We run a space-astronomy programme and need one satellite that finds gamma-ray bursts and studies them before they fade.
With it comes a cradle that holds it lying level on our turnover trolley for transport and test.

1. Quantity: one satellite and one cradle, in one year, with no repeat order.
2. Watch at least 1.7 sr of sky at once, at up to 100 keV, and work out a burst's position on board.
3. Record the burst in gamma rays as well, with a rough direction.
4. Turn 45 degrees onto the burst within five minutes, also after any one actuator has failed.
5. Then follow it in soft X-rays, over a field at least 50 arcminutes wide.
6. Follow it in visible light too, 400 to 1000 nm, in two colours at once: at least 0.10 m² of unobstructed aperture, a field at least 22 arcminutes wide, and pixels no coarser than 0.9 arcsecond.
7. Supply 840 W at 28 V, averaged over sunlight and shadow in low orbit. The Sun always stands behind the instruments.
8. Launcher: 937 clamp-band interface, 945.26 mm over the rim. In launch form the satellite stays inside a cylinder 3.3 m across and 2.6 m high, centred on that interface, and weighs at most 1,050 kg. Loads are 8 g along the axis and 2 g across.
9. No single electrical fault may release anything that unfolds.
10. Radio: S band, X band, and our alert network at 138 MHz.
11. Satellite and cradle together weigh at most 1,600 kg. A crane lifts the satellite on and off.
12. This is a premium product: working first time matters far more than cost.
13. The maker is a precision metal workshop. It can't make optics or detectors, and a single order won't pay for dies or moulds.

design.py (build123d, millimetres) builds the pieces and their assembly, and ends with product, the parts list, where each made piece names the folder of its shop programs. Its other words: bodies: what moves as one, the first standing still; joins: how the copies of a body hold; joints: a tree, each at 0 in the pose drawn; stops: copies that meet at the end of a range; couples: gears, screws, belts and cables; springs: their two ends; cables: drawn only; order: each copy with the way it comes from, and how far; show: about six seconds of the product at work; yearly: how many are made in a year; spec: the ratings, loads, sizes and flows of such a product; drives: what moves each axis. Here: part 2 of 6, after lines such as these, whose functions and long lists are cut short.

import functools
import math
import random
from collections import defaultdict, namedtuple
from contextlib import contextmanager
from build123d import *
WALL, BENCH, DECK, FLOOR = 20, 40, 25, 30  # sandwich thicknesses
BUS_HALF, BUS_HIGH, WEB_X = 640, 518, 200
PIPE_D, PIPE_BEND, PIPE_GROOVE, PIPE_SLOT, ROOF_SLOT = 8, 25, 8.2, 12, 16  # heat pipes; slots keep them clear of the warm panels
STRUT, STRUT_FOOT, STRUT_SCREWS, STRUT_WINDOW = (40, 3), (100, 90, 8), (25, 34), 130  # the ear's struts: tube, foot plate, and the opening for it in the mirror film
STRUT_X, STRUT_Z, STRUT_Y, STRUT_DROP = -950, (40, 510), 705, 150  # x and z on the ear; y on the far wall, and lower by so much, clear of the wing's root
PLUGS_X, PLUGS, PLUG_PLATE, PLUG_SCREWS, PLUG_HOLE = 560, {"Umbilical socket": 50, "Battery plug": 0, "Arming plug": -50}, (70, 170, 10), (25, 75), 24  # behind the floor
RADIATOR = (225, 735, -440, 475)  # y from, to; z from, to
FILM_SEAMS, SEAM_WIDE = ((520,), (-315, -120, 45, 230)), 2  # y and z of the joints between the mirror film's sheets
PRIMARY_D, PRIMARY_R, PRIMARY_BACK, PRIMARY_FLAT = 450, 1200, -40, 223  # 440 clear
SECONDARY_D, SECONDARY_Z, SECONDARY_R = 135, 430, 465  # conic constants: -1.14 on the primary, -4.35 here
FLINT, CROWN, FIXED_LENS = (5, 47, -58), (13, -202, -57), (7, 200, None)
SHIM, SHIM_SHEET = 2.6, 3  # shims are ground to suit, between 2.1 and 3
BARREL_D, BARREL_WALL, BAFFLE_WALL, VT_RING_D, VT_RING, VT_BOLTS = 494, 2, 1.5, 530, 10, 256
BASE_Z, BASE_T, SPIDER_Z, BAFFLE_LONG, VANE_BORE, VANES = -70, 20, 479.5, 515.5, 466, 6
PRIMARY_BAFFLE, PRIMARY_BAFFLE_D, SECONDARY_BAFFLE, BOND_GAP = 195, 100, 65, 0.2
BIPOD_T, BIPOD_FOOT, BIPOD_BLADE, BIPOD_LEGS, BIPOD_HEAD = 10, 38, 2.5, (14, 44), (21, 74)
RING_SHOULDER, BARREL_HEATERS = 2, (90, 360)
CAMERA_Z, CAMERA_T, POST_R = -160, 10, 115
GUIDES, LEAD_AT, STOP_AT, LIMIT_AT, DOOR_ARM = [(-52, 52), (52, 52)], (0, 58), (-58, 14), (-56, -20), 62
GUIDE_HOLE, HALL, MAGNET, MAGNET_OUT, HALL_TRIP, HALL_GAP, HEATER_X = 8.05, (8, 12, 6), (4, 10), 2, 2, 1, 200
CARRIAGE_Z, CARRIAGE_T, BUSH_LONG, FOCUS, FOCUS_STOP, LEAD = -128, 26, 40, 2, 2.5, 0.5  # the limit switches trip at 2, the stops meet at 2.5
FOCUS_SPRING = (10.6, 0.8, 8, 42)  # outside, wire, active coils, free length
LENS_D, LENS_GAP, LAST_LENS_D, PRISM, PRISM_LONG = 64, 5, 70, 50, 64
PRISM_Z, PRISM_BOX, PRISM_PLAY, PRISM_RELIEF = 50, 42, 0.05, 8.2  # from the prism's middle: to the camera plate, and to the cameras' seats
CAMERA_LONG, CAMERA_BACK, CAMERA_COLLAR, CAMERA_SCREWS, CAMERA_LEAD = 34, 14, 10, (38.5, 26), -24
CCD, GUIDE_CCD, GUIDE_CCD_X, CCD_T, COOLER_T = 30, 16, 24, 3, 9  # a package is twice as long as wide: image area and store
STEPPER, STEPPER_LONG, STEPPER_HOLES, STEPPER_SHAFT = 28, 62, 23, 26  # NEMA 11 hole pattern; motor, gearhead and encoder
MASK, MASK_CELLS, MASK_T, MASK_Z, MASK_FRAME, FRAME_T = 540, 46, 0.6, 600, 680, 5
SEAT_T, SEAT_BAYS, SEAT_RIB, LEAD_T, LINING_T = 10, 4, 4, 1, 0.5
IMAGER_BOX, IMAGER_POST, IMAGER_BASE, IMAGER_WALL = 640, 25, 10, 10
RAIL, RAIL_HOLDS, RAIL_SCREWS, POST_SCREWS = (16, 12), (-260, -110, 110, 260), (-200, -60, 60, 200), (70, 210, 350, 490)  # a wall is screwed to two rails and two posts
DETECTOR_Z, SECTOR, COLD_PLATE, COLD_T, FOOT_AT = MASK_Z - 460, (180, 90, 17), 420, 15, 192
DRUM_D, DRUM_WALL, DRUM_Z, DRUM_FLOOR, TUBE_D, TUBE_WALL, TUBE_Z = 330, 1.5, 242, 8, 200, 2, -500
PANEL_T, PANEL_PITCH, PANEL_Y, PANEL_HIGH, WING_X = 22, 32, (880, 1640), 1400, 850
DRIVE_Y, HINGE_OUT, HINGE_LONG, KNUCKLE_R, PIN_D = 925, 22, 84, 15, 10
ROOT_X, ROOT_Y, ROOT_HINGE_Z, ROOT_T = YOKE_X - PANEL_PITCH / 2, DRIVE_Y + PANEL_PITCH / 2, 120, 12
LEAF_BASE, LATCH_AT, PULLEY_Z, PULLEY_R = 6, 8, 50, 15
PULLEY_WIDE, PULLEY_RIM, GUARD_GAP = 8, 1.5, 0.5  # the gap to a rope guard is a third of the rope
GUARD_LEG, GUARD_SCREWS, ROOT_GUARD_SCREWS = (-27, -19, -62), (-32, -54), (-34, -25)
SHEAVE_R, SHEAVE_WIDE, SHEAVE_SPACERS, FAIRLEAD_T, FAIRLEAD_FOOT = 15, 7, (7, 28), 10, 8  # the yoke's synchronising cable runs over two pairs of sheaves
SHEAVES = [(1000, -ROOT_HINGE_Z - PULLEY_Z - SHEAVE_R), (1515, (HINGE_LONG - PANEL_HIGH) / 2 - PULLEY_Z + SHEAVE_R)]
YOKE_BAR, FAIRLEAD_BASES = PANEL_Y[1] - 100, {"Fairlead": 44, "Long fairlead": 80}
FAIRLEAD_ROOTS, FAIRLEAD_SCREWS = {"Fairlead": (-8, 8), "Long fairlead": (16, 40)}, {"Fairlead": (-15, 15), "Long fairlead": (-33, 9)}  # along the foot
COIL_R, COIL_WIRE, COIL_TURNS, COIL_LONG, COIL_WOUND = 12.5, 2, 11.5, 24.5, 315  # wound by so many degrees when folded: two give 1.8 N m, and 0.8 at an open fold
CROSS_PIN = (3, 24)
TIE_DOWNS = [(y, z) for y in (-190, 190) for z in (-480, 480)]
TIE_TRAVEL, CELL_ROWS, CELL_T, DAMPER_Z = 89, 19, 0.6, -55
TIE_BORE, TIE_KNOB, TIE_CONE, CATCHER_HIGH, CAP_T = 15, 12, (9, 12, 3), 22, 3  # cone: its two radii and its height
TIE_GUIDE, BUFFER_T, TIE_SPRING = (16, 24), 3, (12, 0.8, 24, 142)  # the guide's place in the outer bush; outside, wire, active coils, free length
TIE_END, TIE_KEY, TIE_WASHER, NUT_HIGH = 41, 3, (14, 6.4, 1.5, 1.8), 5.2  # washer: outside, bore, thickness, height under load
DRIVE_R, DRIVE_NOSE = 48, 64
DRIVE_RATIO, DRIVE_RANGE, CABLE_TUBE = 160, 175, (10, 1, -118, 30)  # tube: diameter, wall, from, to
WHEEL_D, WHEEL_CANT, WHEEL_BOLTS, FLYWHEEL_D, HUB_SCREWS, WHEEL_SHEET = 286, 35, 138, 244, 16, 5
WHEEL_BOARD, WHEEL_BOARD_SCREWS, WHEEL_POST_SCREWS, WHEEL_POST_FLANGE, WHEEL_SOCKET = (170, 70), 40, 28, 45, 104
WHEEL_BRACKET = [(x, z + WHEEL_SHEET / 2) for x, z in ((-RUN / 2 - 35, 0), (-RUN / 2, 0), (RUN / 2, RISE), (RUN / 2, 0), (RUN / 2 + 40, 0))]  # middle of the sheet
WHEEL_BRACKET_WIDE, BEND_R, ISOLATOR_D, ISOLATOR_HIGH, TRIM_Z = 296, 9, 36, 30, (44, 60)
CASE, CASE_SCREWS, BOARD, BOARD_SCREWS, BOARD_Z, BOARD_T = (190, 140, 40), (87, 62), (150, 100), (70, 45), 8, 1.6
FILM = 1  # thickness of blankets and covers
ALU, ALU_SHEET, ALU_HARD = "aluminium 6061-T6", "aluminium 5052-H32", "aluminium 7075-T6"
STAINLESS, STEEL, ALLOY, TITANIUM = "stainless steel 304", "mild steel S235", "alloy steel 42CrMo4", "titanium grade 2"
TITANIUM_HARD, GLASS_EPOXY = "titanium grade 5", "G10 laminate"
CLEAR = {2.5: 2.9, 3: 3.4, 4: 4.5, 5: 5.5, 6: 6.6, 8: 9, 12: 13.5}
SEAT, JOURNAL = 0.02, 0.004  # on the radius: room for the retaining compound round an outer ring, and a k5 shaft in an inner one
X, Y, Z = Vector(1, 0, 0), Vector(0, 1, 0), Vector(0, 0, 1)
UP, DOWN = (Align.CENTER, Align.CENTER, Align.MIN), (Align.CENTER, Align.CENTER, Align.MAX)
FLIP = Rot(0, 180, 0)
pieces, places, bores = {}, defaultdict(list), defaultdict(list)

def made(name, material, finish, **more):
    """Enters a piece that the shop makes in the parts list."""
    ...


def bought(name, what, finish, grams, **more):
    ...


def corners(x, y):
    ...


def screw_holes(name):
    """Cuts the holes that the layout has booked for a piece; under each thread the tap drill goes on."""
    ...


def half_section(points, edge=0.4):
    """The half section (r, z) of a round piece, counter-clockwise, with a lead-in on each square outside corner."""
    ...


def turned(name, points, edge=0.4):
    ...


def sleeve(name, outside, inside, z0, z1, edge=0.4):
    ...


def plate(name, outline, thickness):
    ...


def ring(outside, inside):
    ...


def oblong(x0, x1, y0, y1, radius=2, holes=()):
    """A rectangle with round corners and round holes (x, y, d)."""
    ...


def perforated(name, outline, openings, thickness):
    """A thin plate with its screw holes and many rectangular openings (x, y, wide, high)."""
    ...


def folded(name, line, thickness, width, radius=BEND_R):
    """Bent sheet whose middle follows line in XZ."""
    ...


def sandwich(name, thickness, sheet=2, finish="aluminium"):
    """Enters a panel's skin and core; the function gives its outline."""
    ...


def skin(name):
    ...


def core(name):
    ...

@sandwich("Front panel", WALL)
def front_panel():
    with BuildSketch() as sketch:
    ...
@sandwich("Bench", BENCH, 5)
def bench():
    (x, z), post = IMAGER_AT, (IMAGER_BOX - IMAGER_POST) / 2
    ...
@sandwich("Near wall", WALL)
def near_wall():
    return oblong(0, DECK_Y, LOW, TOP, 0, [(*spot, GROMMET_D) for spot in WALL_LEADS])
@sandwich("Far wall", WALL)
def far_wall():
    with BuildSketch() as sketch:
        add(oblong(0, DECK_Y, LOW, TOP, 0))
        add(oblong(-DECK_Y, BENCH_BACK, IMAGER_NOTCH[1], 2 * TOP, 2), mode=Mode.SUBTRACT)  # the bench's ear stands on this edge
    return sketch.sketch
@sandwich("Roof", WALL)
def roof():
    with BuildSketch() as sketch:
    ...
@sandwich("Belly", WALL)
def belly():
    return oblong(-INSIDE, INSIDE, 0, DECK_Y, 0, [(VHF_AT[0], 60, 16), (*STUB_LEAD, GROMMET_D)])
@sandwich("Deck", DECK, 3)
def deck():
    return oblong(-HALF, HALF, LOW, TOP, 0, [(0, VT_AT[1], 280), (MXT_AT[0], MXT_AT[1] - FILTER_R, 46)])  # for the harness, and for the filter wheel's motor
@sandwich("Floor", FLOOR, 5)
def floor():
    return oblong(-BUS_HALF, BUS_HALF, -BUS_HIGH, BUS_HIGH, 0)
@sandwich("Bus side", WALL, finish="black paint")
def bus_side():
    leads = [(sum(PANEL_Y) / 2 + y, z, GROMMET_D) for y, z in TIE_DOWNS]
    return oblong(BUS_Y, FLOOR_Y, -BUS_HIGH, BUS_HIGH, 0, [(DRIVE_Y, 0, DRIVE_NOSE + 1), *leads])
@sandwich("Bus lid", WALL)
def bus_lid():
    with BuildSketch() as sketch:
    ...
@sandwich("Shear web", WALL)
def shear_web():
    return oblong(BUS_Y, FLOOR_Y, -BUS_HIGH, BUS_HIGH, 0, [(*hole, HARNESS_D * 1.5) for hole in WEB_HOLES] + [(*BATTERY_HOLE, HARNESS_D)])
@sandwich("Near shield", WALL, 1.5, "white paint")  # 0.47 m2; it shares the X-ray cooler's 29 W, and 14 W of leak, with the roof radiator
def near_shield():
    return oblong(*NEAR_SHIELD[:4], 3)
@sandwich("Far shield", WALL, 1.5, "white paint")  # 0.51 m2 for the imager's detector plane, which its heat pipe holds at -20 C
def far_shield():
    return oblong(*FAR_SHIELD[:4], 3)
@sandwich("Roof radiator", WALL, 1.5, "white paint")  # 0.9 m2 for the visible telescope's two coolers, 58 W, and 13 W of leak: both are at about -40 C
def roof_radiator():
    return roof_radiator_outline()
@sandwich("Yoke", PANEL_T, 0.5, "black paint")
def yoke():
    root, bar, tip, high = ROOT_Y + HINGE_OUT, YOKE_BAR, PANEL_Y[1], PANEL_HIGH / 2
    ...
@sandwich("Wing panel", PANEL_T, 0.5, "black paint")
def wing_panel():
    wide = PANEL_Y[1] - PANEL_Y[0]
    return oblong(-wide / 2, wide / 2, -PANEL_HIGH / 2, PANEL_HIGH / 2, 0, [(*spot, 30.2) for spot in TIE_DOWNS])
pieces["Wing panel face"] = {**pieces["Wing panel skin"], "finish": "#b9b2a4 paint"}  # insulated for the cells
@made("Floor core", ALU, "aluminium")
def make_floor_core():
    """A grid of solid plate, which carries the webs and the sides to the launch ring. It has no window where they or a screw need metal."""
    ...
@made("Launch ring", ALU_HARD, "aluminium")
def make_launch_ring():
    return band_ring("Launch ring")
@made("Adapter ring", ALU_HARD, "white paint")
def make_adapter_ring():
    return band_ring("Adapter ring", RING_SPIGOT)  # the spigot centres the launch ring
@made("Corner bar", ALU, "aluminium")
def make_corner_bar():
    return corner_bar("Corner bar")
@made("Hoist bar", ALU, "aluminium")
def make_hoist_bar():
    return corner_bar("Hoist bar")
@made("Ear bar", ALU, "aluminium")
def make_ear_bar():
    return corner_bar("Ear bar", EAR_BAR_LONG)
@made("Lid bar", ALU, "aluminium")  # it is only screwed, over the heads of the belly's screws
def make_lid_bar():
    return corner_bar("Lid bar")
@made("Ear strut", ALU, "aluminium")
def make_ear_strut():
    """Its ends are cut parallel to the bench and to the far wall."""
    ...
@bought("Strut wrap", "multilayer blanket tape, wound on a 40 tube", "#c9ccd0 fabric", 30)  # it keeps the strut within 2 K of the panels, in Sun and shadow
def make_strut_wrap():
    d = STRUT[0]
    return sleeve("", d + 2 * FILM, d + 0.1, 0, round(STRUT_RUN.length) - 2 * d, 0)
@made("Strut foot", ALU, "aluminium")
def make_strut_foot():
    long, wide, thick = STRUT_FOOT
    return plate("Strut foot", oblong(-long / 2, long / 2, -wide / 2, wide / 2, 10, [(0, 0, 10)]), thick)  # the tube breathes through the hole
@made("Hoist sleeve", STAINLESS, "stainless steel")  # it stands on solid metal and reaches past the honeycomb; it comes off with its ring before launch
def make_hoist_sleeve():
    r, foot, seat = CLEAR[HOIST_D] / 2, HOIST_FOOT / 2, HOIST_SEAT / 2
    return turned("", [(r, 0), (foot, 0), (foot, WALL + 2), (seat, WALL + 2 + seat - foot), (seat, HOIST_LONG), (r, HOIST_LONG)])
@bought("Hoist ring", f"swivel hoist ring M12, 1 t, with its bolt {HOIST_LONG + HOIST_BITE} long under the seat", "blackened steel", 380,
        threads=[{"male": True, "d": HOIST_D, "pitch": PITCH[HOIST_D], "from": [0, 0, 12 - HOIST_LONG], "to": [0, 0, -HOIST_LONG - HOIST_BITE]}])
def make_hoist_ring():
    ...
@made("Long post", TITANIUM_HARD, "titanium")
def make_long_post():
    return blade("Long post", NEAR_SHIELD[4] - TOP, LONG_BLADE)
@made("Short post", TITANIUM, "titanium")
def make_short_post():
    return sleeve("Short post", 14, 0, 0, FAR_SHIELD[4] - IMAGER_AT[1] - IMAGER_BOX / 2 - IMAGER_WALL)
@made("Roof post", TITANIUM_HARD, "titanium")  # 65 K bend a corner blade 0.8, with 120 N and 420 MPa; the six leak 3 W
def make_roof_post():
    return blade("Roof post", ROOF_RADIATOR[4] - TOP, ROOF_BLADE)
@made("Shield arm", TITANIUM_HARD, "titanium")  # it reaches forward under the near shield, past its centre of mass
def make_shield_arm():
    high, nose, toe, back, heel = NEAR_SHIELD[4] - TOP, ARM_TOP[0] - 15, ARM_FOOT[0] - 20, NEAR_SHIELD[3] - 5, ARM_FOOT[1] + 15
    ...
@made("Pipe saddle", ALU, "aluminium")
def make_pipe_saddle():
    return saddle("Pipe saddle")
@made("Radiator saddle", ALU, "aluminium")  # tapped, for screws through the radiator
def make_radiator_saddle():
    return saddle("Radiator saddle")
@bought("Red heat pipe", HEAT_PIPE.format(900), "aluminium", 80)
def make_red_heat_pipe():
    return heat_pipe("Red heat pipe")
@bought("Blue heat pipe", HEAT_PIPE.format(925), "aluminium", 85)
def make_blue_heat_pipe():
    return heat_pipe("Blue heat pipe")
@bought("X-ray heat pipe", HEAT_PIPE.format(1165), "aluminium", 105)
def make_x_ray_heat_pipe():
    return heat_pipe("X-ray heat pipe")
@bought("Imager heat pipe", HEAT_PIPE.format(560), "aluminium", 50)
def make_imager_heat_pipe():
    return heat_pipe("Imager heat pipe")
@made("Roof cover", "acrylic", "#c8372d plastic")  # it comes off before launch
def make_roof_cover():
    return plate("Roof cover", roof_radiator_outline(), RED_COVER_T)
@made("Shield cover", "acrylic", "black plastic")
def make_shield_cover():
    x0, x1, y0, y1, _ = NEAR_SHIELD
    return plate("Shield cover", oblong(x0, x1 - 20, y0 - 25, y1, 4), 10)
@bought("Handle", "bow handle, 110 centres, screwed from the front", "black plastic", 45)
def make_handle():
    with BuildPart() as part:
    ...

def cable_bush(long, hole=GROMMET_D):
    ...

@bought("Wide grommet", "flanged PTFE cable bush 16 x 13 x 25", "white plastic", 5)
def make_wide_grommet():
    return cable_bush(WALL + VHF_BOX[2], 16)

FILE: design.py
@bought("Grommet", "flanged PTFE cable bush 12 x 9 x 20", "white plastic", 3)
def make_grommet():
    return cable_bush(WALL)


@bought("Long grommet", "flanged PTFE cable bush 12 x 9 x 30", "white plastic", 4)
def make_long_grommet():
    return cable_bush(FLOOR)


@bought("Floor grommet", "flanged PTFE cable bush 24 x 21 x 30", "white plastic", 8)
def make_floor_grommet():
    return cable_bush(FLOOR, PLUG_HOLE)


@bought("Mirror film", "second-surface mirror radiator film, cut to size", "chrome", 180)
def make_mirror_film():
    (y0, y1, z0, z1), (ys, zs), half = RADIATOR, FILM_SEAMS, SEAM_WIDE / 2
    with BuildPart() as part:
        extrude(oblong(*RADIATOR, 0), FILM / 2)
        with BuildSketch(Plane.XY.offset(FILM / 2)):
            for seam in [(y - half, y + half, z0, z1) for y in ys] + [(y0, y1, z - half, z + half) for z in zs]:
                add(oblong(*seam, 0))
        extrude(amount=-FILM / 5, mode=Mode.SUBTRACT)
        screw_holes("Mirror film")
    return part.part


@bought("Far mirror film", "second-surface mirror radiator film, cut to size", "chrome", 170)
def make_far_mirror_film():
    y0, y1, z0, z1 = RADIATOR
    return plate("", oblong(y0 + 50, y1 + 50, z0, z1, 0, [(STRUT_Y, z - STRUT_DROP, STRUT_WINDOW) for z in STRUT_Z]), FILM / 2)


# ---------------------------------------------------------------- reaction wheel: z from the base's underside
@made("Wheel bracket", ALU_SHEET, "aluminium")
def make_wheel_bracket():
    return folded("Wheel bracket", WHEEL_BRACKET, WHEEL_SHEET, WHEEL_BRACKET_WIDE)


@made("Wheel base", ALU, "aluminium")
def make_wheel_base():
    groove = [(131, 16), (129.05, 16), (129.05, 19.4), (131, 19.4)]  # O-ring 258 x 2.5, squeezed 20%
    return turned("Wheel base", [(0, 0), (WHEEL_D / 2, 0), (WHEEL_D / 2, 10), (131, 10), *groove, (131, 24), (125, 24), (125, 10), (17, 10), (17, 4), (0, 4)])


@made("Wheel cover", ALU, "black anodised aluminium")
def make_wheel_cover():
    return turned("Wheel cover", [(131.05, 10), (WHEEL_D / 2, 10), (WHEEL_D / 2, 15), (133.5, 15), (133.5, 72), (126, 79), (0, 79), (0, 76), (124.5, 76), (131.05, 70)])


@bought("Wheel seal", "ORING 258x2.5", "black rubber", 7)
def make_wheel_seal():
    with BuildPart() as part:
        Torus(130.25, 1.25)
    return part.part


@made("Bearing post", STAINLESS, "stainless steel")
def make_bearing_post():
    outside = [(16.98, 6), (16.98, 10), (WHEEL_POST_FLANGE, 10), (WHEEL_POST_FLANGE, 16), (20, 16), (20, 30), (17.98, 30), (17.98, 52)]
    r = 14 + SEAT
    return turned("Bearing post", [(r, 6), *outside, (r, 52), (r, 44), (12, 44), (12, 22), (r, 22)])


@made("Wheel shaft", STAINLESS, "stainless steel")
def make_wheel_shaft():
    return turned("Wheel shaft", [(0, 14.5), (6 + JOURNAL, 14.5), (6 + JOURNAL, 52), (8, 52), (8, 54), (22, 54), (22, 61), (9.98, 61), (9.98, 65), (0, 65)])


@made("Bearing spacer", STAINLESS, "stainless steel")
def make_bearing_spacer():
    return sleeve("", 16, 12.1, 22, 44, 0.3)  # lapped to the post's land, so that the clamped pair has its preload


@made("Preload washer", STAINLESS, "stainless steel")
def make_preload_washer():
    return sleeve("Preload washer", 16, 0, 0, 3)


@made("Flywheel", STAINLESS, "stainless steel")
def make_flywheel():
    r, pilot = FLYWHEEL_D / 2, 42 + SEAT  # 0.038 kg m2: 24 N m s at 6000 rpm. The recess centres the magnet ring
    with BuildPart() as part:
        revolve(half_section([(10, 61), (pilot, 61), (pilot, 59.5), (r - 14, 59.5), (r - 14, 38), (r, 38), (r, 66), (10, 66)]), Axis.Z)
        with PolarLocations(76, 6):
            Hole(20)
        screw_holes("Flywheel")
    return part.part


@bought("Vent plug", "sintered stainless vent plug M8 x 1, 10 um", "stainless steel", 6, threads=[{"male": True, "d": 8, "pitch": 1, "from": [0, 0, 0], "to": [0, 0, -8]}])
def make_vent_plug():
    """The case empties through it in orbit, and keeps dust out on the ground."""
    with BuildPart() as part:
        Cylinder(4, 8, align=DOWN)
        with BuildSketch():
            RegularPolygon(6, 6, major_radius=False)
        extrude(amount=4)
        with Locations((0, 0, -1)):
            Cylinder(2.5, 7, align=DOWN, mode=Mode.SUBTRACT)
    return part.part


# Wheel and bracket, 10 kg on four, bounce at 15 Hz and rock at 10 to 22; the wheels work from 2000 rpm up. At launch they lie on the snubbers
@bought("Isolator", "captive all-metal mesh isolator 36 x 30, M5 stud and thread, 15 Hz under 2.5 kg, snubbers at 3 mm each way for 1 kN", "stainless steel", 95,
        threads=[{"male": True, "d": 5, "pitch": 0.8, "from": [0, 0, 0], "to": [0, 0, -14]}])
def make_isolator():
    r, cup = ISOLATOR_D / 2, ISOLATOR_HIGH - 6
    return turned("Isolator", [(0, -14), (2.5, -14), (2.5, 0), (r, 0), (r, cup), (9, cup), (9, ISOLATOR_HIGH), (0, ISOLATOR_HIGH)])


WHEEL_MOTOR = "frameless outer-rotor brushless motor 84 x 16, 28 V 4.5 A, 0.033 N m/A, 0.6 ohm"  # 0.15 N m at 6000 rpm takes 24 V


@bought("Wheel stator", WHEEL_MOTOR, "copper", 260)
def make_wheel_stator():
    return sleeve("Wheel stator", 66, 36, 30, 46)


@bought("Wheel magnet ring", WHEEL_MOTOR, "blackened steel", 380)
def make_wheel_magnet_ring():
    return sleeve("Wheel magnet ring", 84, 67.4, 28, 61)


@made("Wheel board", "FR4", "green")
def make_wheel_board():
    return plate("Wheel board", ring(*WHEEL_BOARD), BOARD_T)


def socket(d, flats):
    with BuildPart() as part:
        revolve(half_section([(0, -8), (d / 2, -8), (d / 2, 0), (d / 2 + 0.5, 0), (d / 2 + 0.5, 8), (flats / 2, 8), (flats / 2, 20), (flats / 2 - 3, 26), (0, 26)]), Axis.Z)
        with BuildSketch():
            RegularPolygon(flats / 2, 6, major_radius=False)
        extrude(amount=3.5)
    return part.part


@bought("Socket", "keyed circular panel socket on an M12 x 1 thread, with its plug, 4 contacts of 16 A", "nickel", 22, threads=[{"male": True, "d": 12, "pitch": 1, "from": [0, 0, 0], "to": [0, 0, -8]}])
def make_socket():
    return socket(12, 16)


@bought("Case socket", "keyed circular panel socket on an M20 x 1.5 thread, with its plug, 19 contacts of 7.5 A", "nickel", 45, threads=[{"male": True, "d": 20, "pitch": 1.5, "from": [0, 0, 0], "to": [0, 0, -8]}])
def make_case_socket():
    return socket(20, 24)


# ---------------------------------------------------------------- wing drive: z outward from the wall's inner face
DRIVE_FACE = ROOT_X - HINGE_OUT - ROOT_T - (BUS_HALF - WALL)
GEAR, DRIVE_MOTOR = "strain wave reducer, component set, size 20, 160:1, 52 N m rated, 120 peak", "frameless two-phase stepper motor 76 x 15, 28 V 0.6 A, 0.8 N m"
ENCODER, SLIP_RING = "hollow absolute encoder 44 mm, 17 bit, 5 V", "through-bore slip ring, 12 ways, 50 V 15 A"


@made("Drive housing", ALU_HARD, "black anodised aluminium")
def make_drive_housing():
    r = 23.5 + SEAT
    inside = [(r, 64), (r, 57), (22, 57), (22, 15), (r, 15), (r, 8), (26.5, 8), (26.5, -24), (35, -24), (35, -40), (38, -40)]
    return turned("Drive housing", [(38, -80), (DRIVE_R, -80), (DRIVE_R, 0), (DRIVE_NOSE / 2, 0), (DRIVE_NOSE / 2, 64), *inside])


@made("Drive shaft", STAINLESS, "stainless steel")
def make_drive_shaft():
    r = 17.5 + JOURNAL
    inner_end = [(5.05, 3), (7.98, 3), (7.98, 8), (r, 8), (r, 64), (19, 64), (19, 64.5)]
    return turned("Drive shaft", [*inner_end, (28, 64.5), (28, DRIVE_FACE), (9.98, DRIVE_FACE), (9.98, DRIVE_FACE + 4), (5.05, DRIVE_FACE + 4)])


@made("Bearing retainer", STAINLESS, "stainless steel")
def make_bearing_retainer():
    return plate("Bearing retainer", ring(38, 16.2), 1)


@made("Motor shaft", STAINLESS, "stainless steel")
def make_motor_shaft():
    return turned("Motor shaft", [(5.5, -76), (7.5 + JOURNAL, -76), (7.5 + JOURNAL, -62), (8.7, -62), (8.7, -59), (11, -59), (11, -55), (8.98, -55), (8.98, -31), (7.48, -31), (7.48, -23), (5.5, -23)], 0.3)


@made("Shaft collar", STAINLESS, "stainless steel")
def make_shaft_collar():
    return sleeve("", 17.8, 15.06, -76, -72, 0.3)


@made("Drive cap", ALU_HARD, "black anodised aluminium")
def make_drive_cap():
    return turned("Drive cap", [(22, -90), (DRIVE_R, -90), (DRIVE_R, -80), (37.98, -80), (37.98, -75), (17, -75), (17, -62), (12 + SEAT, -62), (12 + SEAT, -72), (10.5, -72), (10.5, -81), (22, -81)])


@made("Cable tube", STAINLESS, "stainless steel")
def make_cable_tube():
    d, wall, z0, z1 = CABLE_TUBE
    return sleeve("", d, d - 2 * wall, z0, z1, 0)


@bought("Cable grip", "flanged silicone cable bush 10 x 5 x 10", "black rubber", 1)
def make_cable_grip():
    return turned("", [(2.5, -10), (5, -10), (5, 0), (7, 0), (7, 2), (2.5, 2)])


@bought("Circular spline", GEAR, "steel", 90)
def make_circular_spline():
    return sleeve("Circular spline", 69.96, 51.6, -31, -24)


@bought("Flexspline", GEAR, "steel", 60)
def make_flexspline():
    return turned("Flexspline", [(25.2, -31), (25.7, -31), (25.7, 5), (16.5, 5), (16.5, 7), (8, 7), (8, 2), (16.5, 2), (16.5, 4.4), (25.2, 4.4)], 0)


@bought("Wave generator", GEAR, "steel", 80)
def make_wave_generator():
    return sleeve("Wave generator", 50.2, 15, -31, -24)


@bought("Drive stator", DRIVE_MOTOR, "copper", 300)
def make_drive_stator():
    return sleeve("Drive stator", 75.96, 45, -55, -40)


@bought("Drive rotor", DRIVE_MOTOR, "blackened steel", 140)
def make_drive_rotor():
    return sleeve("Drive rotor", 44.4, 18, -55, -40)


@bought("Encoder head", ENCODER, "green plastic", 12)
def make_encoder_head():
    return sleeve("Encoder head", 43.94, 29, -87, -81)


@bought("Encoder ring", ENCODER, "steel", 14)
def make_encoder_ring():
    return sleeve("Encoder ring", 28, 10.06, -87, -82)


@bought("Slip ring case", SLIP_RING, "aluminium", 140)
def make_slip_ring_case():
    return turned("Slip ring case", [(0, -130), (21, -130), (21, -94), (34, -94), (34, -90), (10.1, -90), (10.1, -122), (0, -122)])


@bought("Slip ring rotor", SLIP_RING, "gold", 40)
def make_slip_ring_rotor():
    return sleeve("Slip ring rotor", 20, 10.06, -120, -92)


ROOT_PLATE_HALF = ROOT_HINGE_Z + HINGE_LONG / 2 + 3


@made("Root plate", ALU_HARD, "black anodised aluminium")
def make_root_plate():
    return plate("Root plate", oblong(-27, 27, -ROOT_PLATE_HALF, ROOT_PLATE_HALF, 6, [(0, 0, 20)]), ROOT_T)


# ---------------------------------------------------------------- wing hinges: the pin is z, the panel's edge lies at -y, its body at -x
# The upper hinge of a fold locates and latches it. The lower one floats 2 each way, enough for 60 K between two panels
KNUCKLES, FLOATING_KNUCKLES, PIN_SHOULDER = [(-30, -22), (13.8, 21.8)], [(-30, -23), (14.5, 21)], 32


def leaf(name, knuckles):
    back, front, nose, radius = -(PANEL_PITCH + PANEL_T) / 2, -4.5, 4, 4.1
    with BuildPart() as part:
        extrude(oblong(back, front, -HINGE_OUT, LEAF_BASE - HINGE_OUT, 0), HINGE_LONG / 2, both=True)
        extrude(oblong(back, back + nose, -HINGE_OUT, 0, 0), HINGE_LONG / 2, both=True)  # the two noses meet when it is open
        for z0, z1 in knuckles:
            with BuildSketch(Plane.XY.offset(z0)) as knuckle:
                Circle(KNUCKLE_R)
                add(oblong(back, 0, -KNUCKLE_R, 0, 0))
                add(oblong(back, front, -HINGE_OUT, 0, 0))
                fillet([v for v in knuckle.vertices() if abs(v.X + KNUCKLE_R) + abs(v.Y) < 0.01], radius)
            extrude(amount=z1 - z0)
        fillet([e for e in part.edges().filter_by(Axis.Y) if abs(e.center().X - back - nose) < 0.01 and abs(e.center().Z) < HINGE_LONG / 2 - 1], radius)
        Hole(PIN_D / 2)
        screw_holes(name)
    return part.part


@made("Hinge leaf", ALU_HARD, "aluminium")
def make_hinge_leaf():
    return leaf("Hinge leaf", KNUCKLES)


@made("Floating leaf", ALU_HARD, "aluminium")
def make_floating_leaf():
    return leaf("Floating leaf", FLOATING_KNUCKLES)


def hinge_pin(name, r):
    """A pin whose head is the pulley of a synchronising cable. Nickel and PTFE, its dry lubricant, take 0.04 of its play."""
    rim, z0, z1 = r + PULLEY_RIM, PULLEY_Z - PULLEY_WIDE / 2, PULLEY_Z + PULLEY_WIDE / 2
    groove = [(rim, PULLEY_Z - 1), (r - 0.8, PULLEY_Z - 1), (r - 0.8, PULLEY_Z + 1), (rim, PULLEY_Z + 1)]
    return turned(name, [(0, -30), (PIN_D / 2 - 0.05, -30), (PIN_D / 2 - 0.05, PIN_SHOULDER), (7, PIN_SHOULDER), (7, z0), (rim, z0), *groove, (rim, z1), (0, z1)])


@made("Hinge pin", ALLOY, "nickel")
def make_hinge_pin():
    return hinge_pin("Hinge pin", PULLEY_R)


@made("Root pin", ALLOY, "nickel")
def make_root_pin():
    return hinge_pin("Root pin", 2 * PULLEY_R)


GUARD_SHIM, ROOT_GUARD_T = PULLEY_Z - (PULLEY_WIDE + HINGE_LONG) / 2, 10


@made("Rope guard", ALU, "aluminium")  # it lies round a fold's pulley and keeps the rope in the groove
def make_rope_guard():
    r, (x0, x1, end) = PULLEY_R + PULLEY_RIM + GUARD_GAP, GUARD_LEG
    with BuildSketch() as sketch:
        add(ring(2 * r + 12, 2 * r))
        Rectangle(4 * r, 2 * r, align=(Align.CENTER, Align.MAX), mode=Mode.SUBTRACT)
        add(oblong(x0, x1, end, 8))
    return plate("Rope guard", sketch.sketch, PULLEY_WIDE)


@made("Guard shim", ALU, "aluminium")
def make_guard_shim():
    return plate("Guard shim", oblong(*GUARD_LEG, -HINGE_OUT - 2), GUARD_SHIM)


@made("Root guard", ALU, "aluminium")  # it covers the quarter of the root's pulley that the rope never leaves
def make_root_guard():
    with BuildSketch() as sketch:
        add(oblong(-HINGE_OUT - ROOT_T, 0, -40, -8))
        Circle(2 * PULLEY_R + PULLEY_RIM + GUARD_GAP, mode=Mode.SUBTRACT)
    return plate("Root guard", sketch.sketch, ROOT_GUARD_T)


@bought("Cross pin", f"stainless spring pin ISO 8752 {CROSS_PIN[0]} x {CROSS_PIN[1]}", "stainless steel", 1)
def make_cross_pin():
    d, long = CROSS_PIN
    return sleeve("", d, 0.6 * d, -long / 2, long / 2, 0.2)


def fairlead(name, out, along):
    """An arm that stands on the yoke's edge and carries the sheaves' bolt, that far out and along."""
    half, root = FAIRLEAD_BASES[name] / 2, FAIRLEAD_ROOTS[name]
    with BuildSketch() as sketch:
        add(oblong(-half, half, 0, FAIRLEAD_FOOT, 0))
        Polygon((root[0], FAIRLEAD_FOOT), (root[1], FAIRLEAD_FOOT), (along + 8, out), (along - 8, out), align=None)
        with Locations((along, out)):
            Circle(8)
    return plate(name, sketch.sketch, FAIRLEAD_T)


FAIRLEAD_OUT = [(-SHEAVES[0][1] - ROOT_HINGE_Z - HINGE_LONG / 2, 0), (YOKE_BAR - SHEAVES[1][0], -SHEAVES[1][1] - (PANEL_HIGH - FAIRLEAD_BASES["Long fairlead"]) / 2)]


@made("Fairlead", ALU, "aluminium")
def make_fairlead():
    return fairlead("Fairlead", *FAIRLEAD_OUT[0])


@made("Long fairlead", ALU, "aluminium")
def make_long_fairlead():
    return fairlead("Long fairlead", *FAIRLEAD_OUT[1])


@bought("Sheave", "ball-bearing cable sheave 33 x 7, bore 6, with rope keeper, for 1.5 wire rope, dry-lubricated, 900 N", "stainless steel", 16)
def make_sheave():
    r, hub, rim = SHEAVE_R, SHEAVE_WIDE / 2, SHEAVE_WIDE / 2 - 0.5
    half = [(3.05, hub), (5, hub), (5, rim), (r + PULLEY_RIM, rim), (r + PULLEY_RIM, rim - 0.6), (r - 0.8, 1.2)]
    keeper = r + PULLEY_RIM + GUARD_GAP
    with BuildPart() as part:
        revolve(half_section([(x, -z) for x, z in half] + half[::-1], 0), Axis.Z)
        with BuildSketch(Plane.XZ):
            add(oblong(3.5, keeper + 1.5, -hub, hub, 0))
            add(oblong(0, keeper, -rim - 0.1, rim + 0.1, 0), mode=Mode.SUBTRACT)
        extrude(amount=3, both=True)
    return part.part


@made("Sheave spacer", ALU, "aluminium")
def make_sheave_spacer():
    return sleeve("", 16, 6.2, 0, SHEAVE_SPACERS[1])


@made("Short spacer", ALU, "aluminium")
def make_short_spacer():
    return sleeve("", 16, 6.2, 0, SHEAVE_SPACERS[0])


@made("Spring arbor", "acetal (POM)", "white plastic")
def make_spring_arbor():
    return sleeve("Spring arbor", 2 * COIL_R - COIL_WIRE - 2, PIN_D + 0.2, -13.5, 13.5)


def torsion_spring(opened):
    with BuildPart() as part:
        extrude(ring(2 * COIL_R + COIL_WIRE, 2 * COIL_R - COIL_WIRE), (COIL_LONG + COIL_WIRE) / 2, both=True)
        for turn in (Location(), Rot(0, 0, opened) * FLIP):
            with Locations(turn * Pos(-COIL_R, 0, -COIL_LONG / 2) * Rot(90, 0, 0)):
                Cylinder(COIL_WIRE / 2 - 0.01, HINGE_OUT - 1, align=UP)
    return part.part


@made("Fold spring", "stainless spring steel 301", "stainless steel")
def make_fold_spring():
    return torsion_spring(0)


@made("Root spring", "stainless spring steel 301", "stainless steel")
def make_root_spring():
    return torsion_spring(90)


@bought("Latch plunger", "spring plunger M6 with taper pin 3, stroke 3", "stainless steel", 2, threads=[{"male": True, "d": 6, "pitch": 1, "from": [0, 0, 14], "to": [0, 0, 1]}])
def make_latch_plunger():
    return turned("Latch plunger", [(0, 0), (1, 0), (1.4, 1), (3, 1), (3, 14), (0, 14)], 0)


DAMPER = "rotary viscous damper, 120 N m s/rad, 20 N m"  # a wing opens in about 20 s


@bought("Damper case", DAMPER, "aluminium", 150)
def make_damper_case():
    edge = -PANEL_PITCH / 2 - 27
    with BuildPart() as part:
        Cylinder(21, 36)
        extrude(oblong(-HINGE_OUT, -HINGE_OUT + 8, edge, -8, 0), 14, both=True)
        extrude(oblong(-HINGE_OUT - ROOT_T, -HINGE_OUT + 8, edge - 5, edge, 0), 14, both=True)
        with Locations((0, 0, 18)):
            Cylinder(4.05, 20, align=DOWN, mode=Mode.SUBTRACT)
        screw_holes("Damper case")
    return part.part


@bought("Damper lever", DAMPER, "stainless steel", 35)
def make_damper_lever():
    with BuildPart() as part:
        Cylinder(4, 33, align=UP)
        with BuildSketch(Plane.XY.offset(21)):
            add(oblong(-4, 4, 0, HINGE_OUT, 0))
            add(oblong(0, 24, HINGE_OUT - 5, HINGE_OUT, 0))
        extrude(amount=12)
        screw_holes("Damper lever")
    return part.part


# ---------------------------------------------------------------- cells and hold-downs
@bought("Solar cells", "triple-junction cell strings on their carrier film, 44 V 6.5 A", "#1d1b22 plastic", 1150)  # 280 W/m2: six give 990 W over an orbit, after shadow and losses
def make_solar_cells():
    wide, high = PANEL_Y[1] - PANEL_Y[0] - 16, PANEL_HIGH - 20
    gaps = [(x * 65, (row - CELL_ROWS / 2) * high / CELL_ROWS) for row in range(1, CELL_ROWS) for x in range(-5, 6)]
    links = [(*g, 44, 5) for g in gaps if all(abs(g[0] - y) > 70 or abs(g[1] - z) > 80 for y, z in TIE_DOWNS)]  # interconnectors between the rows
    return perforated("Solar cells", oblong(-wide / 2, wide / 2, -high / 2, high / 2, 0), links + [(*spot, 92, 142) for spot in TIE_DOWNS], CELL_T)


@made("Tie-down mask", ALU, "black paint")
def make_tie_down_mask():
    with BuildSketch() as sketch:
        RectangleRounded(70, 120, 3)
        Circle(18.2, mode=Mode.SUBTRACT)
        with Locations((0, -42), (0, 42)):
            RectangleRounded(50, 10, 2, mode=Mode.SUBTRACT)
    return plate("Tie-down mask", sketch.sketch, 1)


TIE_POST = WING_X - 3 * PANEL_PITCH - BUS_HALF


def cup(top):
    """The seat for the next bush's cone, which takes the stack's shear; the flat round it takes the rod's pull."""
    small, large, high = TIE_CONE
    return [(large + 0.1, top), (small + 0.1 - 0.2, top - high - 0.2), (TIE_BORE / 2, top - high - 0.2)]


def bush_outside():
    (small, large, high), gap = TIE_CONE, PANEL_PITCH - PANEL_T
    return [(TIE_BORE / 2, -high), (small, -high), (large, 0), (20, 0), (20, gap), (15, gap), (15, PANEL_PITCH)]


@made("Tie-down post", ALU_HARD, "aluminium")  # post and bushes are hard-anodised, so that they can't cold-weld
def make_tie_down_post():
    return turned("Tie-down post", [(16, 0), (34, 0), (34, 6), (20, 6), (20, TIE_POST), *cup(TIE_POST), (TIE_BORE / 2, TIE_POST - 8), (16, TIE_POST - 8)], 0)


@made("Panel bush", ALU_HARD, "aluminium")
def make_panel_bush():
    return turned("Panel bush", bush_outside() + cup(PANEL_PITCH))


@made("Outer bush", ALU_HARD, "aluminium")  # it guides the rod, seats its spring, and houses the freed knob
def make_outer_bush():
    (z0, z1), pocket = TIE_GUIDE, TIE_SPRING[0] / 2 + 0.5
    return turned("Outer bush", bush_outside() + [(pocket, PANEL_PITCH), (pocket, z1), (3.1, z1), (3.1, z0), (TIE_BORE / 2, z0)])


@made("Rod catcher", ALU_HARD, "white paint")
def make_rod_catcher():
    r = TIE_SPRING[0] / 2 + 0.5
    return turned("Rod catcher", [(r, 0), (18, 0), (18, CATCHER_HIGH - 4), (14, CATCHER_HIGH), (r, CATCHER_HIGH)])


@made("Spring cap", STAINLESS, "stainless steel")
def make_spring_cap():
    return sleeve("", 20, 6.2, 0, CAP_T)


SPRING_SEAT, KNOB_Z = TIE_GUIDE[1] - PANEL_PITCH, TIE_GUIDE[0] - PANEL_PITCH - BUFFER_T - TIE_TRAVEL  # from the outer panel's face


@made("Tie spring", STAINLESS, "stainless steel")  # 12 N on the held rod; it draws the freed rod out of the stack and keeps it out with 2.4 N, five times its weight
def make_tie_spring():
    outer, wire = TIE_SPRING[:2]
    return sleeve("", outer, outer - 2 * wire, 0, CATCHER_HIGH - SPRING_SEAT, 0)


@bought("Rod buffer", "silicone washer 14.9 x 6.4 x 3, 70 Shore A", "black rubber", 0.5)
def make_rod_buffer():
    return sleeve("", TIE_BORE - 0.1, 6.4, 0, BUFFER_T, 0)


@bought("Release nut", "shape-memory release nut, 10 kN, with two heaters, either 28 V 0.5 A for a minute", "stainless steel", 180)
def make_release_nut():
    long = TIE_POST - 8
    return turned("Release nut", [(0, 0), (15.97, 0), (15.97, long), (TIE_KNOB / 2 + 0.05, long), (TIE_KNOB / 2 + 0.05, long - 17), (0, long - 17)])

@bought("Tie rod", "17-4PH stainless hold-down rod M6 with knob end and hexagon socket", "stainless steel", 43, threads=[{"male": True, "d": 6, "pitch": 1, "from": [0, 0, TIE_END], "to": [0, 0, 21]}])
def make_tie_rod():
    r = TIE_KNOB / 2  # the knob's back is coned, so that it can't snag on a bush
    with BuildPart() as part:
        revolve(half_section([(0, KNOB_Z - 12), (r, KNOB_Z - 12), (r, KNOB_Z - 2), (r - 2, KNOB_Z), (3, KNOB_Z), (3, TIE_END), (0, TIE_END)]), Axis.Z)
        with BuildSketch(Plane.XY.offset(TIE_END)):
            RegularPolygon(TIE_KEY / 2, 6, major_radius=False)  # a key holds the rod while its nut is tightened
        extrude(amount=-4, mode=Mode.SUBTRACT)
    return part.part


@bought("Conical washer", "stainless conical spring washer DIN 6796 for M6, 14 x 6.4 x 1.5, 2 high when free", "stainless steel", 1.4)  # drawn under the rod's 4 kN
def make_conical_washer():
    outside, inside, thick, high = TIE_WASHER
    return turned("", [(inside / 2, high - thick), (outside / 2, 0), (outside / 2, thick), (inside / 2, high)], 0)


@bought("Lead tape", "glass-cloth tape over a hold-down sensor's lead, 70 x 8", "#c9c4b8 plastic", 0.2)
def make_lead_tape():
    return plate("", oblong(-4, 4, -35, 35, 0), 0.3)


@bought("Panel edge tape", "glass-cloth tape along a wing panel's edge, 1390 x 8", "#c9c4b8 plastic", 4)
def make_panel_edge_tape():
    return plate("", oblong(-4, 4, 5 - PANEL_HIGH / 2, PANEL_HIGH / 2 - 5, 0), 0.3)


pieces["Nut M6"] = {"bought": "ISO4032 M6", "finish": "stainless steel"}


# ---------------------------------------------------------------- visible telescope
def sag(r, radius=PRIMARY_R):
    return r * r / (2 * radius)


@bought("Primary mirror", "silicon carbide mirror 450, 440 clear, open back, silvered", "chrome", 7000, material="silicon carbide")
def make_primary_mirror():
    r, hole, side = PRIMARY_D / 2, 55, 62
    high = side * math.sqrt(3) / 2
    cells = [((i + j / 2 + (k + 1) / 2) * side, (j + (k + 1) / 3) * high, k) for i in range(-6, 6) for j in range(-5, 5) for k in (0, 1)]
    with BuildPart() as part:
        with BuildSketch(Plane.XZ):
            with BuildLine():
                Polyline((hole, sag(hole)), (hole, PRIMARY_BACK), (r, PRIMARY_BACK), (r, sag(r)))
                ThreePointArc((r, sag(r)), (140, sag(140)), (hole, sag(hole)))
            make_face()
        revolve(axis=Axis.Z)
        with BuildSketch(Plane.XY.offset(PRIMARY_BACK)):
            with Locations(*[Location((x, y, 0), 90 + 180 * k) for x, y, k in cells if hole + 30 < math.hypot(x, y) < r - 34]):
                RegularPolygon(side / math.sqrt(3) - 4, 3)
        extrude(amount=-PRIMARY_BACK - 3, mode=Mode.SUBTRACT)
        with PolarLocations(PRIMARY_FLAT + 5, 3, 90):
            Box(10, 80, 200, mode=Mode.SUBTRACT)  # seats for the bipods
    return part.part


@bought("Secondary mirror", "silicon carbide convex mirror 135, silvered", "chrome", 380, material="silicon carbide")
def make_secondary_mirror():
    r = SECONDARY_D / 2
    rim = (r, sag(r, SECONDARY_R))
    with BuildPart() as part:
        with BuildSketch(Plane.XZ):
            with BuildLine():
                Polyline((0, 0), (0, 22), (r, 22), rim)
                TangentArc((0, 0), rim, tangent=(1, 0))
            make_face()
        revolve(axis=Axis.Z)
        with BuildSketch(Plane.XY.offset(22)):
            with PolarLocations(44, 6):
                Circle(17)
        extrude(amount=-13, mode=Mode.SUBTRACT)
        with Locations((0, 0, 22)):
            Cylinder(8 + SEAT, 7, align=DOWN, mode=Mode.SUBTRACT)  # ground true to the mirror's axis, for the flexure's spigot
    return part.part


@made("Bipod", TITANIUM, "titanium")
def make_bipod():
    """The legs are blades that give radially, 0.45 kN/mm: 30 K between mirror and baseplate load a pad with 60 N."""
    (y0, y1), (wide, top) = BIPOD_LEGS, BIPOD_HEAD
    half = [(BIPOD_FOOT + 8, 0), (BIPOD_FOOT + 8, y0), (BIPOD_FOOT + 4, y0), (wide, y1), (wide, top)]
    arch = [(BIPOD_FOOT - 8, 0), (BIPOD_FOOT - 8, y0 - 2), (BIPOD_FOOT - 6, y0), (wide - 10, y1)]
    with BuildPart() as part:
        with BuildSketch() as side:
            Polygon(*half, *[(-x, y) for x, y in half[::-1]], *[(-x, y) for x, y in arch], *arch[::-1], align=None)
            fillet([v for v in side.vertices() if y0 - 1 < v.Y < y1 + 1 and abs(v.X) < BIPOD_FOOT + 5], 3.2)
        extrude(amount=BIPOD_T)
        with Locations((0, (y0 + y1) / 2, BIPOD_BLADE)):
            Box(4 * BIPOD_FOOT, y1 - y0, BIPOD_T, align=UP, mode=Mode.SUBTRACT)
        screw_holes("Bipod")
    return part.part


@bought("Bond pad", "room-curing structural epoxy, injected 0.2 thick while a jig holds the mirror", "grey plastic", 0.3)
def make_bond_pad():
    wide, top = BIPOD_HEAD
    return plate("", oblong(1 - wide, wide - 1, BIPOD_LEGS[1] + 1, top - 1, 0), BOND_GAP)


@made("Telescope baseplate", ALU, "black anodised aluminium")
def make_telescope_baseplate():
    with BuildPart() as part:
        extrude(ring(VT_RING_D, PRIMARY_BAFFLE_D + 0.1), BASE_T)
        with BuildSketch(Plane.XY.offset(BASE_T)) as pockets:
            add(ring(420, 270))
            with PolarLocations(170, 6, 30):
                Rectangle(120, 30, mode=Mode.SUBTRACT)
            fillet(pockets.vertices(), 12)
        extrude(amount=-14, mode=Mode.SUBTRACT)
        with Locations(*GUIDES):
            Hole(GUIDE_HOLE / 2)
        screw_holes("Telescope baseplate")
    return part.part


@bought("Telescope barrel", "carbon composite tube 494 x 2, 3 ppm/K along it like the mirrors, ends and outside ground to 0.05", "black paint", 2700)
def make_telescope_barrel():
    return plate("", ring(BARREL_D, BARREL_D - 2 * BARREL_WALL), SPIDER_Z - BASE_Z - 2 * RING_SHOULDER)


@bought("Barrel heater", "polyimide film heater band 60 wide, 28 V 15 W, with thermistor, thermostat and thermal cut-out", "#c08a14 plastic", 40)
def make_barrel_heater():
    return plate("", ring(BARREL_D + 0.7, BARREL_D + 0.1), 60)


@made("Outer baffle", ALU_SHEET, "black paint")
def make_outer_baffle():
    return plate("", ring(BARREL_D, BARREL_D - 2 * BAFFLE_WALL), BAFFLE_LONG)


@made("Baffle vane", ALU, "black paint")
def make_baffle_vane():
    with BuildSketch() as sketch:
        add(ring(BARREL_D - 2 * BAFFLE_WALL - 0.2, VANE_BORE))
        Rectangle(BARREL_D, 4, align=(Align.MIN, Align.CENTER), mode=Mode.SUBTRACT)  # slit: it springs to the rolled shell's bore and spares its seam
    return plate("", sketch.sketch, 2)


@made("Barrel ring", ALU, "aluminium")
def make_barrel_ring():
    with BuildPart() as part:
        extrude(ring(VT_RING_D, BARREL_D - 6), RING_SHOULDER + VT_RING)
        with Locations((0, 0, RING_SHOULDER)):
            Cylinder(BARREL_D / 2 + BOND_GAP, VT_RING, align=UP, mode=Mode.SUBTRACT)  # the barrel's end stands on the shoulder
        screw_holes("Barrel ring")
    return part.part


@made("Baffle ring", ALU, "aluminium")
def make_baffle_ring():
    return plate("Baffle ring", ring(VT_RING_D, BARREL_D + 2 * BOND_GAP), VT_RING)


@made("Telescope flange", ALU, "aluminium")
def make_telescope_flange():
    return plate("Telescope flange", ring(VT_RING_D + 64, BARREL_D + 2 * BOND_GAP), VT_RING)


@made("Spider", ALU_HARD, "black paint")
def make_spider():
    with BuildSketch() as sketch:
        add(ring(VT_RING_D, VANE_BORE))
        Circle(45)
        with PolarLocations(0, 2, 45, 180):
            Rectangle(VANE_BORE + 10, 8)
    return plate("Spider", sketch.sketch, VT_RING)


SECONDARY_BACK = SPIDER_Z - 4 - SHIM - SECONDARY_Z - 22


@made("Secondary flexure", TITANIUM, "titanium")
def make_secondary_flexure():
    return turned("Secondary flexure", [(0, -6), (8, -6), (8, 0), (18, 0), (18, SECONDARY_BACK - 10), (34, SECONDARY_BACK - 10), (34, SECONDARY_BACK), (0, SECONDARY_BACK)])


@made("Secondary shim", STAINLESS, "stainless steel")  # three of them set the mirrors' spacing and the secondary's tilt
def make_secondary_shim():
    return sleeve("", 14, CLEAR[4], 0, SHIM, 0)


@made("Secondary baffle", ALU, "black paint")
def make_secondary_baffle():
    long, r = SPIDER_Z - SECONDARY_Z + SECONDARY_BAFFLE, 89  # the primary's cone is 178 across at the lip
    return turned("Secondary baffle", [(r, -long), (r + 3, -long), (r + 3, 0), (10, 0), (10, -4), (r, -4)], 0)


@made("Primary baffle", ALU, "black paint")
def make_primary_baffle():
    return sleeve("", PRIMARY_BAFFLE_D, PRIMARY_BAFFLE_D - 2 * TUBE_WALL, 0, PRIMARY_BAFFLE - BASE_Z + BASE_T, 0)


@made("Camera post", ALU_HARD, "aluminium")
def make_camera_post():
    return sleeve("Camera post", 18, 0, 0, BASE_Z - BASE_T - CAMERA_Z)


@made("Camera plate", ALU, "black anodised aluminium")
def make_camera_plate():
    with BuildPart() as part:
        extrude(ring(2 * POST_R + 30, LAST_LENS_D - 6), CAMERA_T)
        with Locations((0, 0, 2)):
            Cylinder(LAST_LENS_D / 2 + 0.05, CAMERA_T, align=UP, mode=Mode.SUBTRACT)
        with Locations(*GUIDES):
            Hole(GUIDE_HOLE / 2)
        with Locations(LEAD_AT, (0, -DOOR_ARM)):
            Hole(8)  # the motors' pilots
        screw_holes("Camera plate")
    return part.part


@made("Lens carriage", ALU, "black anodised aluminium")
def make_lens_carriage():
    with BuildPart() as part:
        with BuildSketch():
            add(oblong(-66, 66, -50, 72, 14))
            Circle(LENS_D / 2 - 3, mode=Mode.SUBTRACT)
        extrude(amount=CARRIAGE_T)
        with Locations((0, 0, 2)):
            Cylinder(LENS_D / 2 + 0.05, CARRIAGE_T, align=UP, mode=Mode.SUBTRACT)
        with Locations(*GUIDES, LEAD_AT):
            Hole(6)
        screw_holes("Lens carriage")
    return part.part


def lens(d, edge, front, back):
    """Each face is ground inside a flat land."""
    r, land = d / 2, d / 2 - 4
    rise = lambda radius: radius - math.copysign(math.sqrt(radius ** 2 - land ** 2), radius) if radius else 0
    with BuildPart() as part:
        with BuildSketch(Plane.XZ):
            with BuildLine():
                fore, aft = (0, edge + rise(front)), (0, -rise(back))
                TangentArc(fore, (land, edge), tangent=(1, 0))
                Polyline((land, edge), (r, edge), (r, 0), (land, 0))
                TangentArc(aft, (land, 0), tangent=(1, 0)) if back else Line(aft, (land, 0))
                Line(aft, fore)
            make_face()
        revolve(axis=Axis.Z)
    return part.part


@bought("Focus lens", "biconcave lens 64, radiation-resistant crown glass BK7G18", "clear", 77, material="glass")
def make_focus_lens():
    return lens(LENS_D, *CROWN)


@bought("Flint lens", "meniscus lens 64, radiation-resistant light flint glass LF5G15", "clear", 60, material="glass")  # its 7 mm pass about 0.65 at 400 nm, 0.9 at 420 and 0.97 from 460
def make_flint_lens():
    return lens(LENS_D, *FLINT)


@bought("Fixed lens", "plano-convex lens 70, radiation-resistant crown glass BK7G18", "clear", 77, material="glass")
def make_fixed_lens():
    return lens(LAST_LENS_D, *FIXED_LENS)


@made("Lens spacer", "acetal (POM)", "black plastic")
def make_lens_spacer():
    return sleeve("", LENS_D, LENS_D - 6, 0, LENS_GAP)


@bought("Guide rod", "hardened and ground shaft 8 h6", "steel", 35)
def make_guide_rod():
    return sleeve("", 8, 0, CAMERA_Z - CAMERA_T, BASE_Z - 4)


@made("Guide bush", "phosphor bronze", "bronze")
def make_guide_bush():
    return sleeve("", 11.94, GUIDE_HOLE, 0, BUSH_LONG, 0.3)  # bonded in while it sits on its rod


BUSH_Z = BASE_Z - BASE_T - FOCUS_STOP - BUSH_LONG


@made("Focus spring", STAINLESS, "stainless steel")
def make_focus_spring():
    outer, wire = FOCUS_SPRING[:2]
    return sleeve("", outer, outer - 2 * wire, 0, BUSH_Z - CAMERA_Z, 0)


SWITCH_POST = CARRIAGE_Z - MAGNET_OUT - FOCUS - HALL_TRIP - HALL[2] - CAMERA_Z


@made("Stop post", ALU_HARD, "aluminium")
def make_stop_post():
    return sleeve("Stop post", 10, 0, 0, CARRIAGE_Z - FOCUS_STOP - CAMERA_Z)


@made("Switch post", ALU, "aluminium")
def make_switch_post():
    return sleeve("Switch post", 16, 0, 0, SWITCH_POST)


@bought("Magnet", f"MAGNET {MAGNET[0]}x{MAGNET[1]}", "nickel", 1)
def make_magnet():
    return sleeve("", MAGNET[0], 0, 0, MAGNET[1], 0.2)


GEAR_STEPPER, LEAD_SCREW = "geared stepper motor NEMA 11, 20:1, dual wound, with absolute encoder, 28 V 0.4 A, 0.6 N m", "lead screw 6 x 0.5 with hub and nut"


@bought("Stepper", GEAR_STEPPER, "blackened steel", 220)
def make_stepper():
    with BuildPart() as part:
        extrude(oblong(-STEPPER / 2, STEPPER / 2, -STEPPER / 2, STEPPER / 2, 3), -STEPPER_LONG)
        Cylinder(7.98, 1.5, align=UP)
        with Locations((0, 0, -8)):
            Cylinder(2.55, 10, align=UP, mode=Mode.SUBTRACT)
        screw_holes("Stepper")
    return part.part


@bought("Stepper shaft", GEAR_STEPPER, "stainless steel", 5)
def make_stepper_shaft():
    with BuildPart() as part:
        revolve(half_section([(0, -7.9), (2.49, -7.9), (2.49, STEPPER_SHAFT), (0, STEPPER_SHAFT)], 0.3), Axis.Z)
        with Locations((3, 0, 11)):
            Box(2, 6, STEPPER_SHAFT, align=UP, mode=Mode.SUBTRACT)  # flat for the set screw
    return part.part


@bought("Lead screw", LEAD_SCREW, "stainless steel", 20)
def make_lead_screw():
    return turned("Lead screw", [(2.5, 0), (7, 0), (7, 16), (3, 16), (3, 58), (0, 58), (0, 13), (2.5, 13)], 0.3)


@bought("Lead nut", LEAD_SCREW, "bronze", 12)
def make_lead_nut():
    return turned("", [(3.05, -3), (8, -3), (8, 0), (5.98, 0), (5.98, 16), (3.05, 16)], 0.3)


@bought("Hall switch", "Hall limit switch, 5 V, trips 2 from its magnet", "black plastic", 3)
def make_hall_switch():
    wide, long, high = HALL
    return plate("", oblong(-wide / 2, wide / 2, -long / 2, long / 2, 1), high)


@bought("Film heater", "polyimide film heater 120 x 60, 28 V 15 W, with thermistor, thermostat and thermal cut-out", "#c08a14 plastic", 6)
def make_film_heater():
    return plate("", oblong(-60, 60, -30, 30, 3), 0.5)


@made("Door hub", ALU, "aluminium")
def make_door_hub():
    return turned("Door hub", [(2.5, 0), (8, 0), (8, 8), (14, 8), (14, 13), (2.5, 13)])


@made("Calibration door", "FR4", "black")
def make_calibration_door():
    with BuildSketch() as sketch:
        SlotCenterPoint((DOOR_ARM / 2, 0), (DOOR_ARM, 0), 28)
        with Locations((DOOR_ARM, 0)):
            Circle(38)
        fillet([v for v in sketch.vertices() if v.X > 10], 4)
        Circle(3, mode=Mode.SUBTRACT)
    return plate("Calibration door", sketch.sketch, BOARD_T)


@made("Prism housing", ALU, "black anodised aluminium")
def make_prism_housing():
    x, y, inward = PRISM / 2 + PRISM_PLAY, PRISM_LONG / 2 + PRISM_PLAY, PRISM_RELIEF * 0.65
    with BuildPart() as part:
        extrude(oblong(-PRISM_Z, PRISM_BOX, -PRISM_BOX, PRISM_BOX, 0), -PRISM_Z - PRISM_BOX)
        with BuildSketch():  # the walls locate the prism; the corners are relieved for the cutter
            Rectangle(2 * x, 2 * y)
            with Locations(*corners(x - inward, y - inward)):
                Circle(PRISM_RELIEF)
        extrude(amount=-PRISM_Z - PRISM / 2, mode=Mode.SUBTRACT)
        Hole(22)  # red light passes
        with BuildSketch(Plane((0, 0, -PRISM_Z), x_dir=Y, z_dir=X)):
            RectangleRounded(PRISM_LONG - 1, 34, 9)  # blue is reflected, to the science CCD and the guide CCDs beside it
        extrude(amount=PRISM_BOX, mode=Mode.SUBTRACT)
        screw_holes("Prism housing")
    return part.part


@bought("Prism half", "dichroic beam-splitter prism 50 x 50 x 64, one of two", "clear", 200, material="glass")
def make_prism_half():
    with BuildPart() as part:
        with BuildSketch(Plane.XZ):
            Polygon((-PRISM / 2, -PRISM / 2), (PRISM / 2, -PRISM / 2), (-PRISM / 2, PRISM / 2), align=None)
        extrude(amount=PRISM_LONG / 2, both=True)
    return part.part


def camera_outline():
    return oblong(-PRISM_BOX, PRISM_BOX, -PRISM_BOX, PRISM_Z - 0.5, 3)


def camera_room():
    return oblong(-35, 35, CAMERA_LEAD - 8, 1.5 * CCD + 2, 6.2)


@made("Camera cup", ALU, "aluminium")
def make_camera_cup():
    with BuildPart() as part:
        extrude(Plane.XY.offset(CAMERA_COLLAR) * camera_outline(), CAMERA_LONG - CAMERA_COLLAR)
        extrude(camera_room(), CAMERA_LONG - CAMERA_BACK, mode=Mode.SUBTRACT)
        screw_holes("Camera cup")
    return part.part


def camera_frame(name, thickness):
    with BuildSketch() as sketch:
        add(camera_outline())
        add(camera_room(), mode=Mode.SUBTRACT)
    return plate(name, sketch.sketch, thickness)


@made("Camera shim", STAINLESS, "stainless steel")  # one under each camera brings both colours to the same focus
def make_camera_shim():
    return camera_frame("Camera shim", SHIM)


@made("Camera collar", GLASS_EPOXY, "black paint")  # it parts the cold cup from the warm telescope: 0.08 W/K with the screws, 5 W
def make_camera_collar():
    return camera_frame("Camera collar", CAMERA_COLLAR)


@bought("CCD cooler", "three-stage Peltier cooler 64 x 60 with thermistor, 24 V 1.2 A", "white ceramic", 90)
def make_ccd_cooler():
    return plate("", oblong(-GUIDE_CCD_X - GUIDE_CCD / 2, GUIDE_CCD_X + GUIDE_CCD / 2, -CCD / 2, 1.5 * CCD, 0), COOLER_T)


def ccd(wide):
    """The image area lies about the origin, the store beside it."""
    return plate("", oblong(-wide / 2, wide / 2, -wide / 2, 1.5 * wide, 0), CCD_T)


@bought("Science CCD", "frame-transfer CCD 2048 x 2048, 13.5 um, in a 30 x 60 package", "gold", 30)
def make_science_ccd():
    return ccd(CCD)


@bought("Guide CCD", "frame-transfer CCD 1024 x 1024, 13 um, in a 16 x 32 package", "gold", 8)
def make_guide_ccd():
    return ccd(GUIDE_CCD)

# ---------------------------------------------------------------- coded-mask imager
POST_LONG, COLD_Z = MASK_Z - SEAT_T - IMAGER_BASE, DETECTOR_Z - SECTOR[2] - COLD_T
IMAGER_HOLDS = corners(280, 130) + corners(130, 280)  # its screws in the bench
LINING_HALF, PIPE_HIGH = IMAGER_BOX / 2 - IMAGER_POST - 1, COLD_Z - PIPE_GROOVE / 2 - IMAGER_BASE  # the heat pipe leaves so far above the base


@made("Imager base", ALU, "aluminium")
def make_imager_base():
    half = IMAGER_BOX / 2 + 10
    return plate("Imager base", oblong(-half, half, -half, half, 8, [(x, 0, 40) for x in (-172, 172)] + [(0, y, 110) for y in (-255, 255)]), IMAGER_BASE)


@made("Imager post", ALU, "aluminium")
def make_imager_post():
    return plate("Imager post", oblong(-IMAGER_POST / 2, IMAGER_POST / 2, -IMAGER_POST / 2, IMAGER_POST / 2, 0), POST_LONG)


@made("Imager rail", ALU, "aluminium")
def make_imager_rail():
    return plate("Imager rail", oblong(-LINING_HALF, LINING_HALF, 0, RAIL[0], 0), RAIL[1])


@sandwich("Imager wall", IMAGER_WALL, 1)  # held on all four edges, its first mode with the lining is about 110 Hz
def imager_wall():
    return oblong(-IMAGER_BOX / 2, IMAGER_BOX / 2, 1, POST_LONG - 1)


@sandwich("Imager top wall", IMAGER_WALL, 1)
def imager_top_wall():
    with BuildSketch() as sketch:
        add(imager_wall())
        SlotCenterToCenter(2 * PIPE_HIGH, PIPE_SLOT, rotation=90, mode=Mode.SUBTRACT)  # it slides on over the heat pipe
    return sketch.sketch


def make_imager_wall_skin():
    return skin("Imager wall")


def make_imager_wall_core():
    return core("Imager wall")


def make_imager_top_wall_skin():
    return skin("Imager top wall")


def make_imager_top_wall_core():
    return core("Imager top wall")


def lining(thickness):
    return plate("", oblong(-LINING_HALF, LINING_HALF, PIPE_HIGH + PIPE_SLOT / 2, POST_LONG - RAIL[0] - 1), thickness)


@bought("Lead sheet", "lead sheet 1 mm, cut to size", "grey paint", 3090)
def make_lead_sheet():
    return lining(LEAD_T)


@made("Imager lining", "copper", "copper")  # it stops the lead's own fluorescence
def make_imager_lining():
    return lining(LINING_T)


@made("Cold plate foot", TITANIUM, "titanium")
def make_cold_plate_foot():
    return sleeve("Cold plate foot", 22, 0, 0, COLD_Z - IMAGER_BASE)


@made("Cold plate", ALU, "aluminium")
def make_cold_plate():
    slots = [(x * SECTOR[0] / 2, y * SECTOR[1], 24) for x in (-1, 1) for y in (-1.5, -0.5, 0.5, 1.5)]
    return plate("Cold plate", oblong(-COLD_PLATE / 2, COLD_PLATE / 2, -COLD_PLATE / 2, COLD_PLATE / 2, 12, slots), COLD_T)


@bought("Detector sector", "25 CdTe modules of 32 pixels 4 x 4 x 1 on ceramic carriers, 300 V bias", "gold", 650)
def make_detector_sector():
    long, wide, high = SECTOR
    with BuildPart() as part:
        Box(long - 0.4, wide - 0.4, high - 4, align=UP)
        with BuildSketch(Plane.XY.offset(high - 4)):
            with GridLocations(long / 5, wide / 5, 5, 5):
                Rectangle(long / 5 - 1, wide / 5 - 1)
        extrude(amount=4)
        screw_holes("Detector sector")
    return part.part
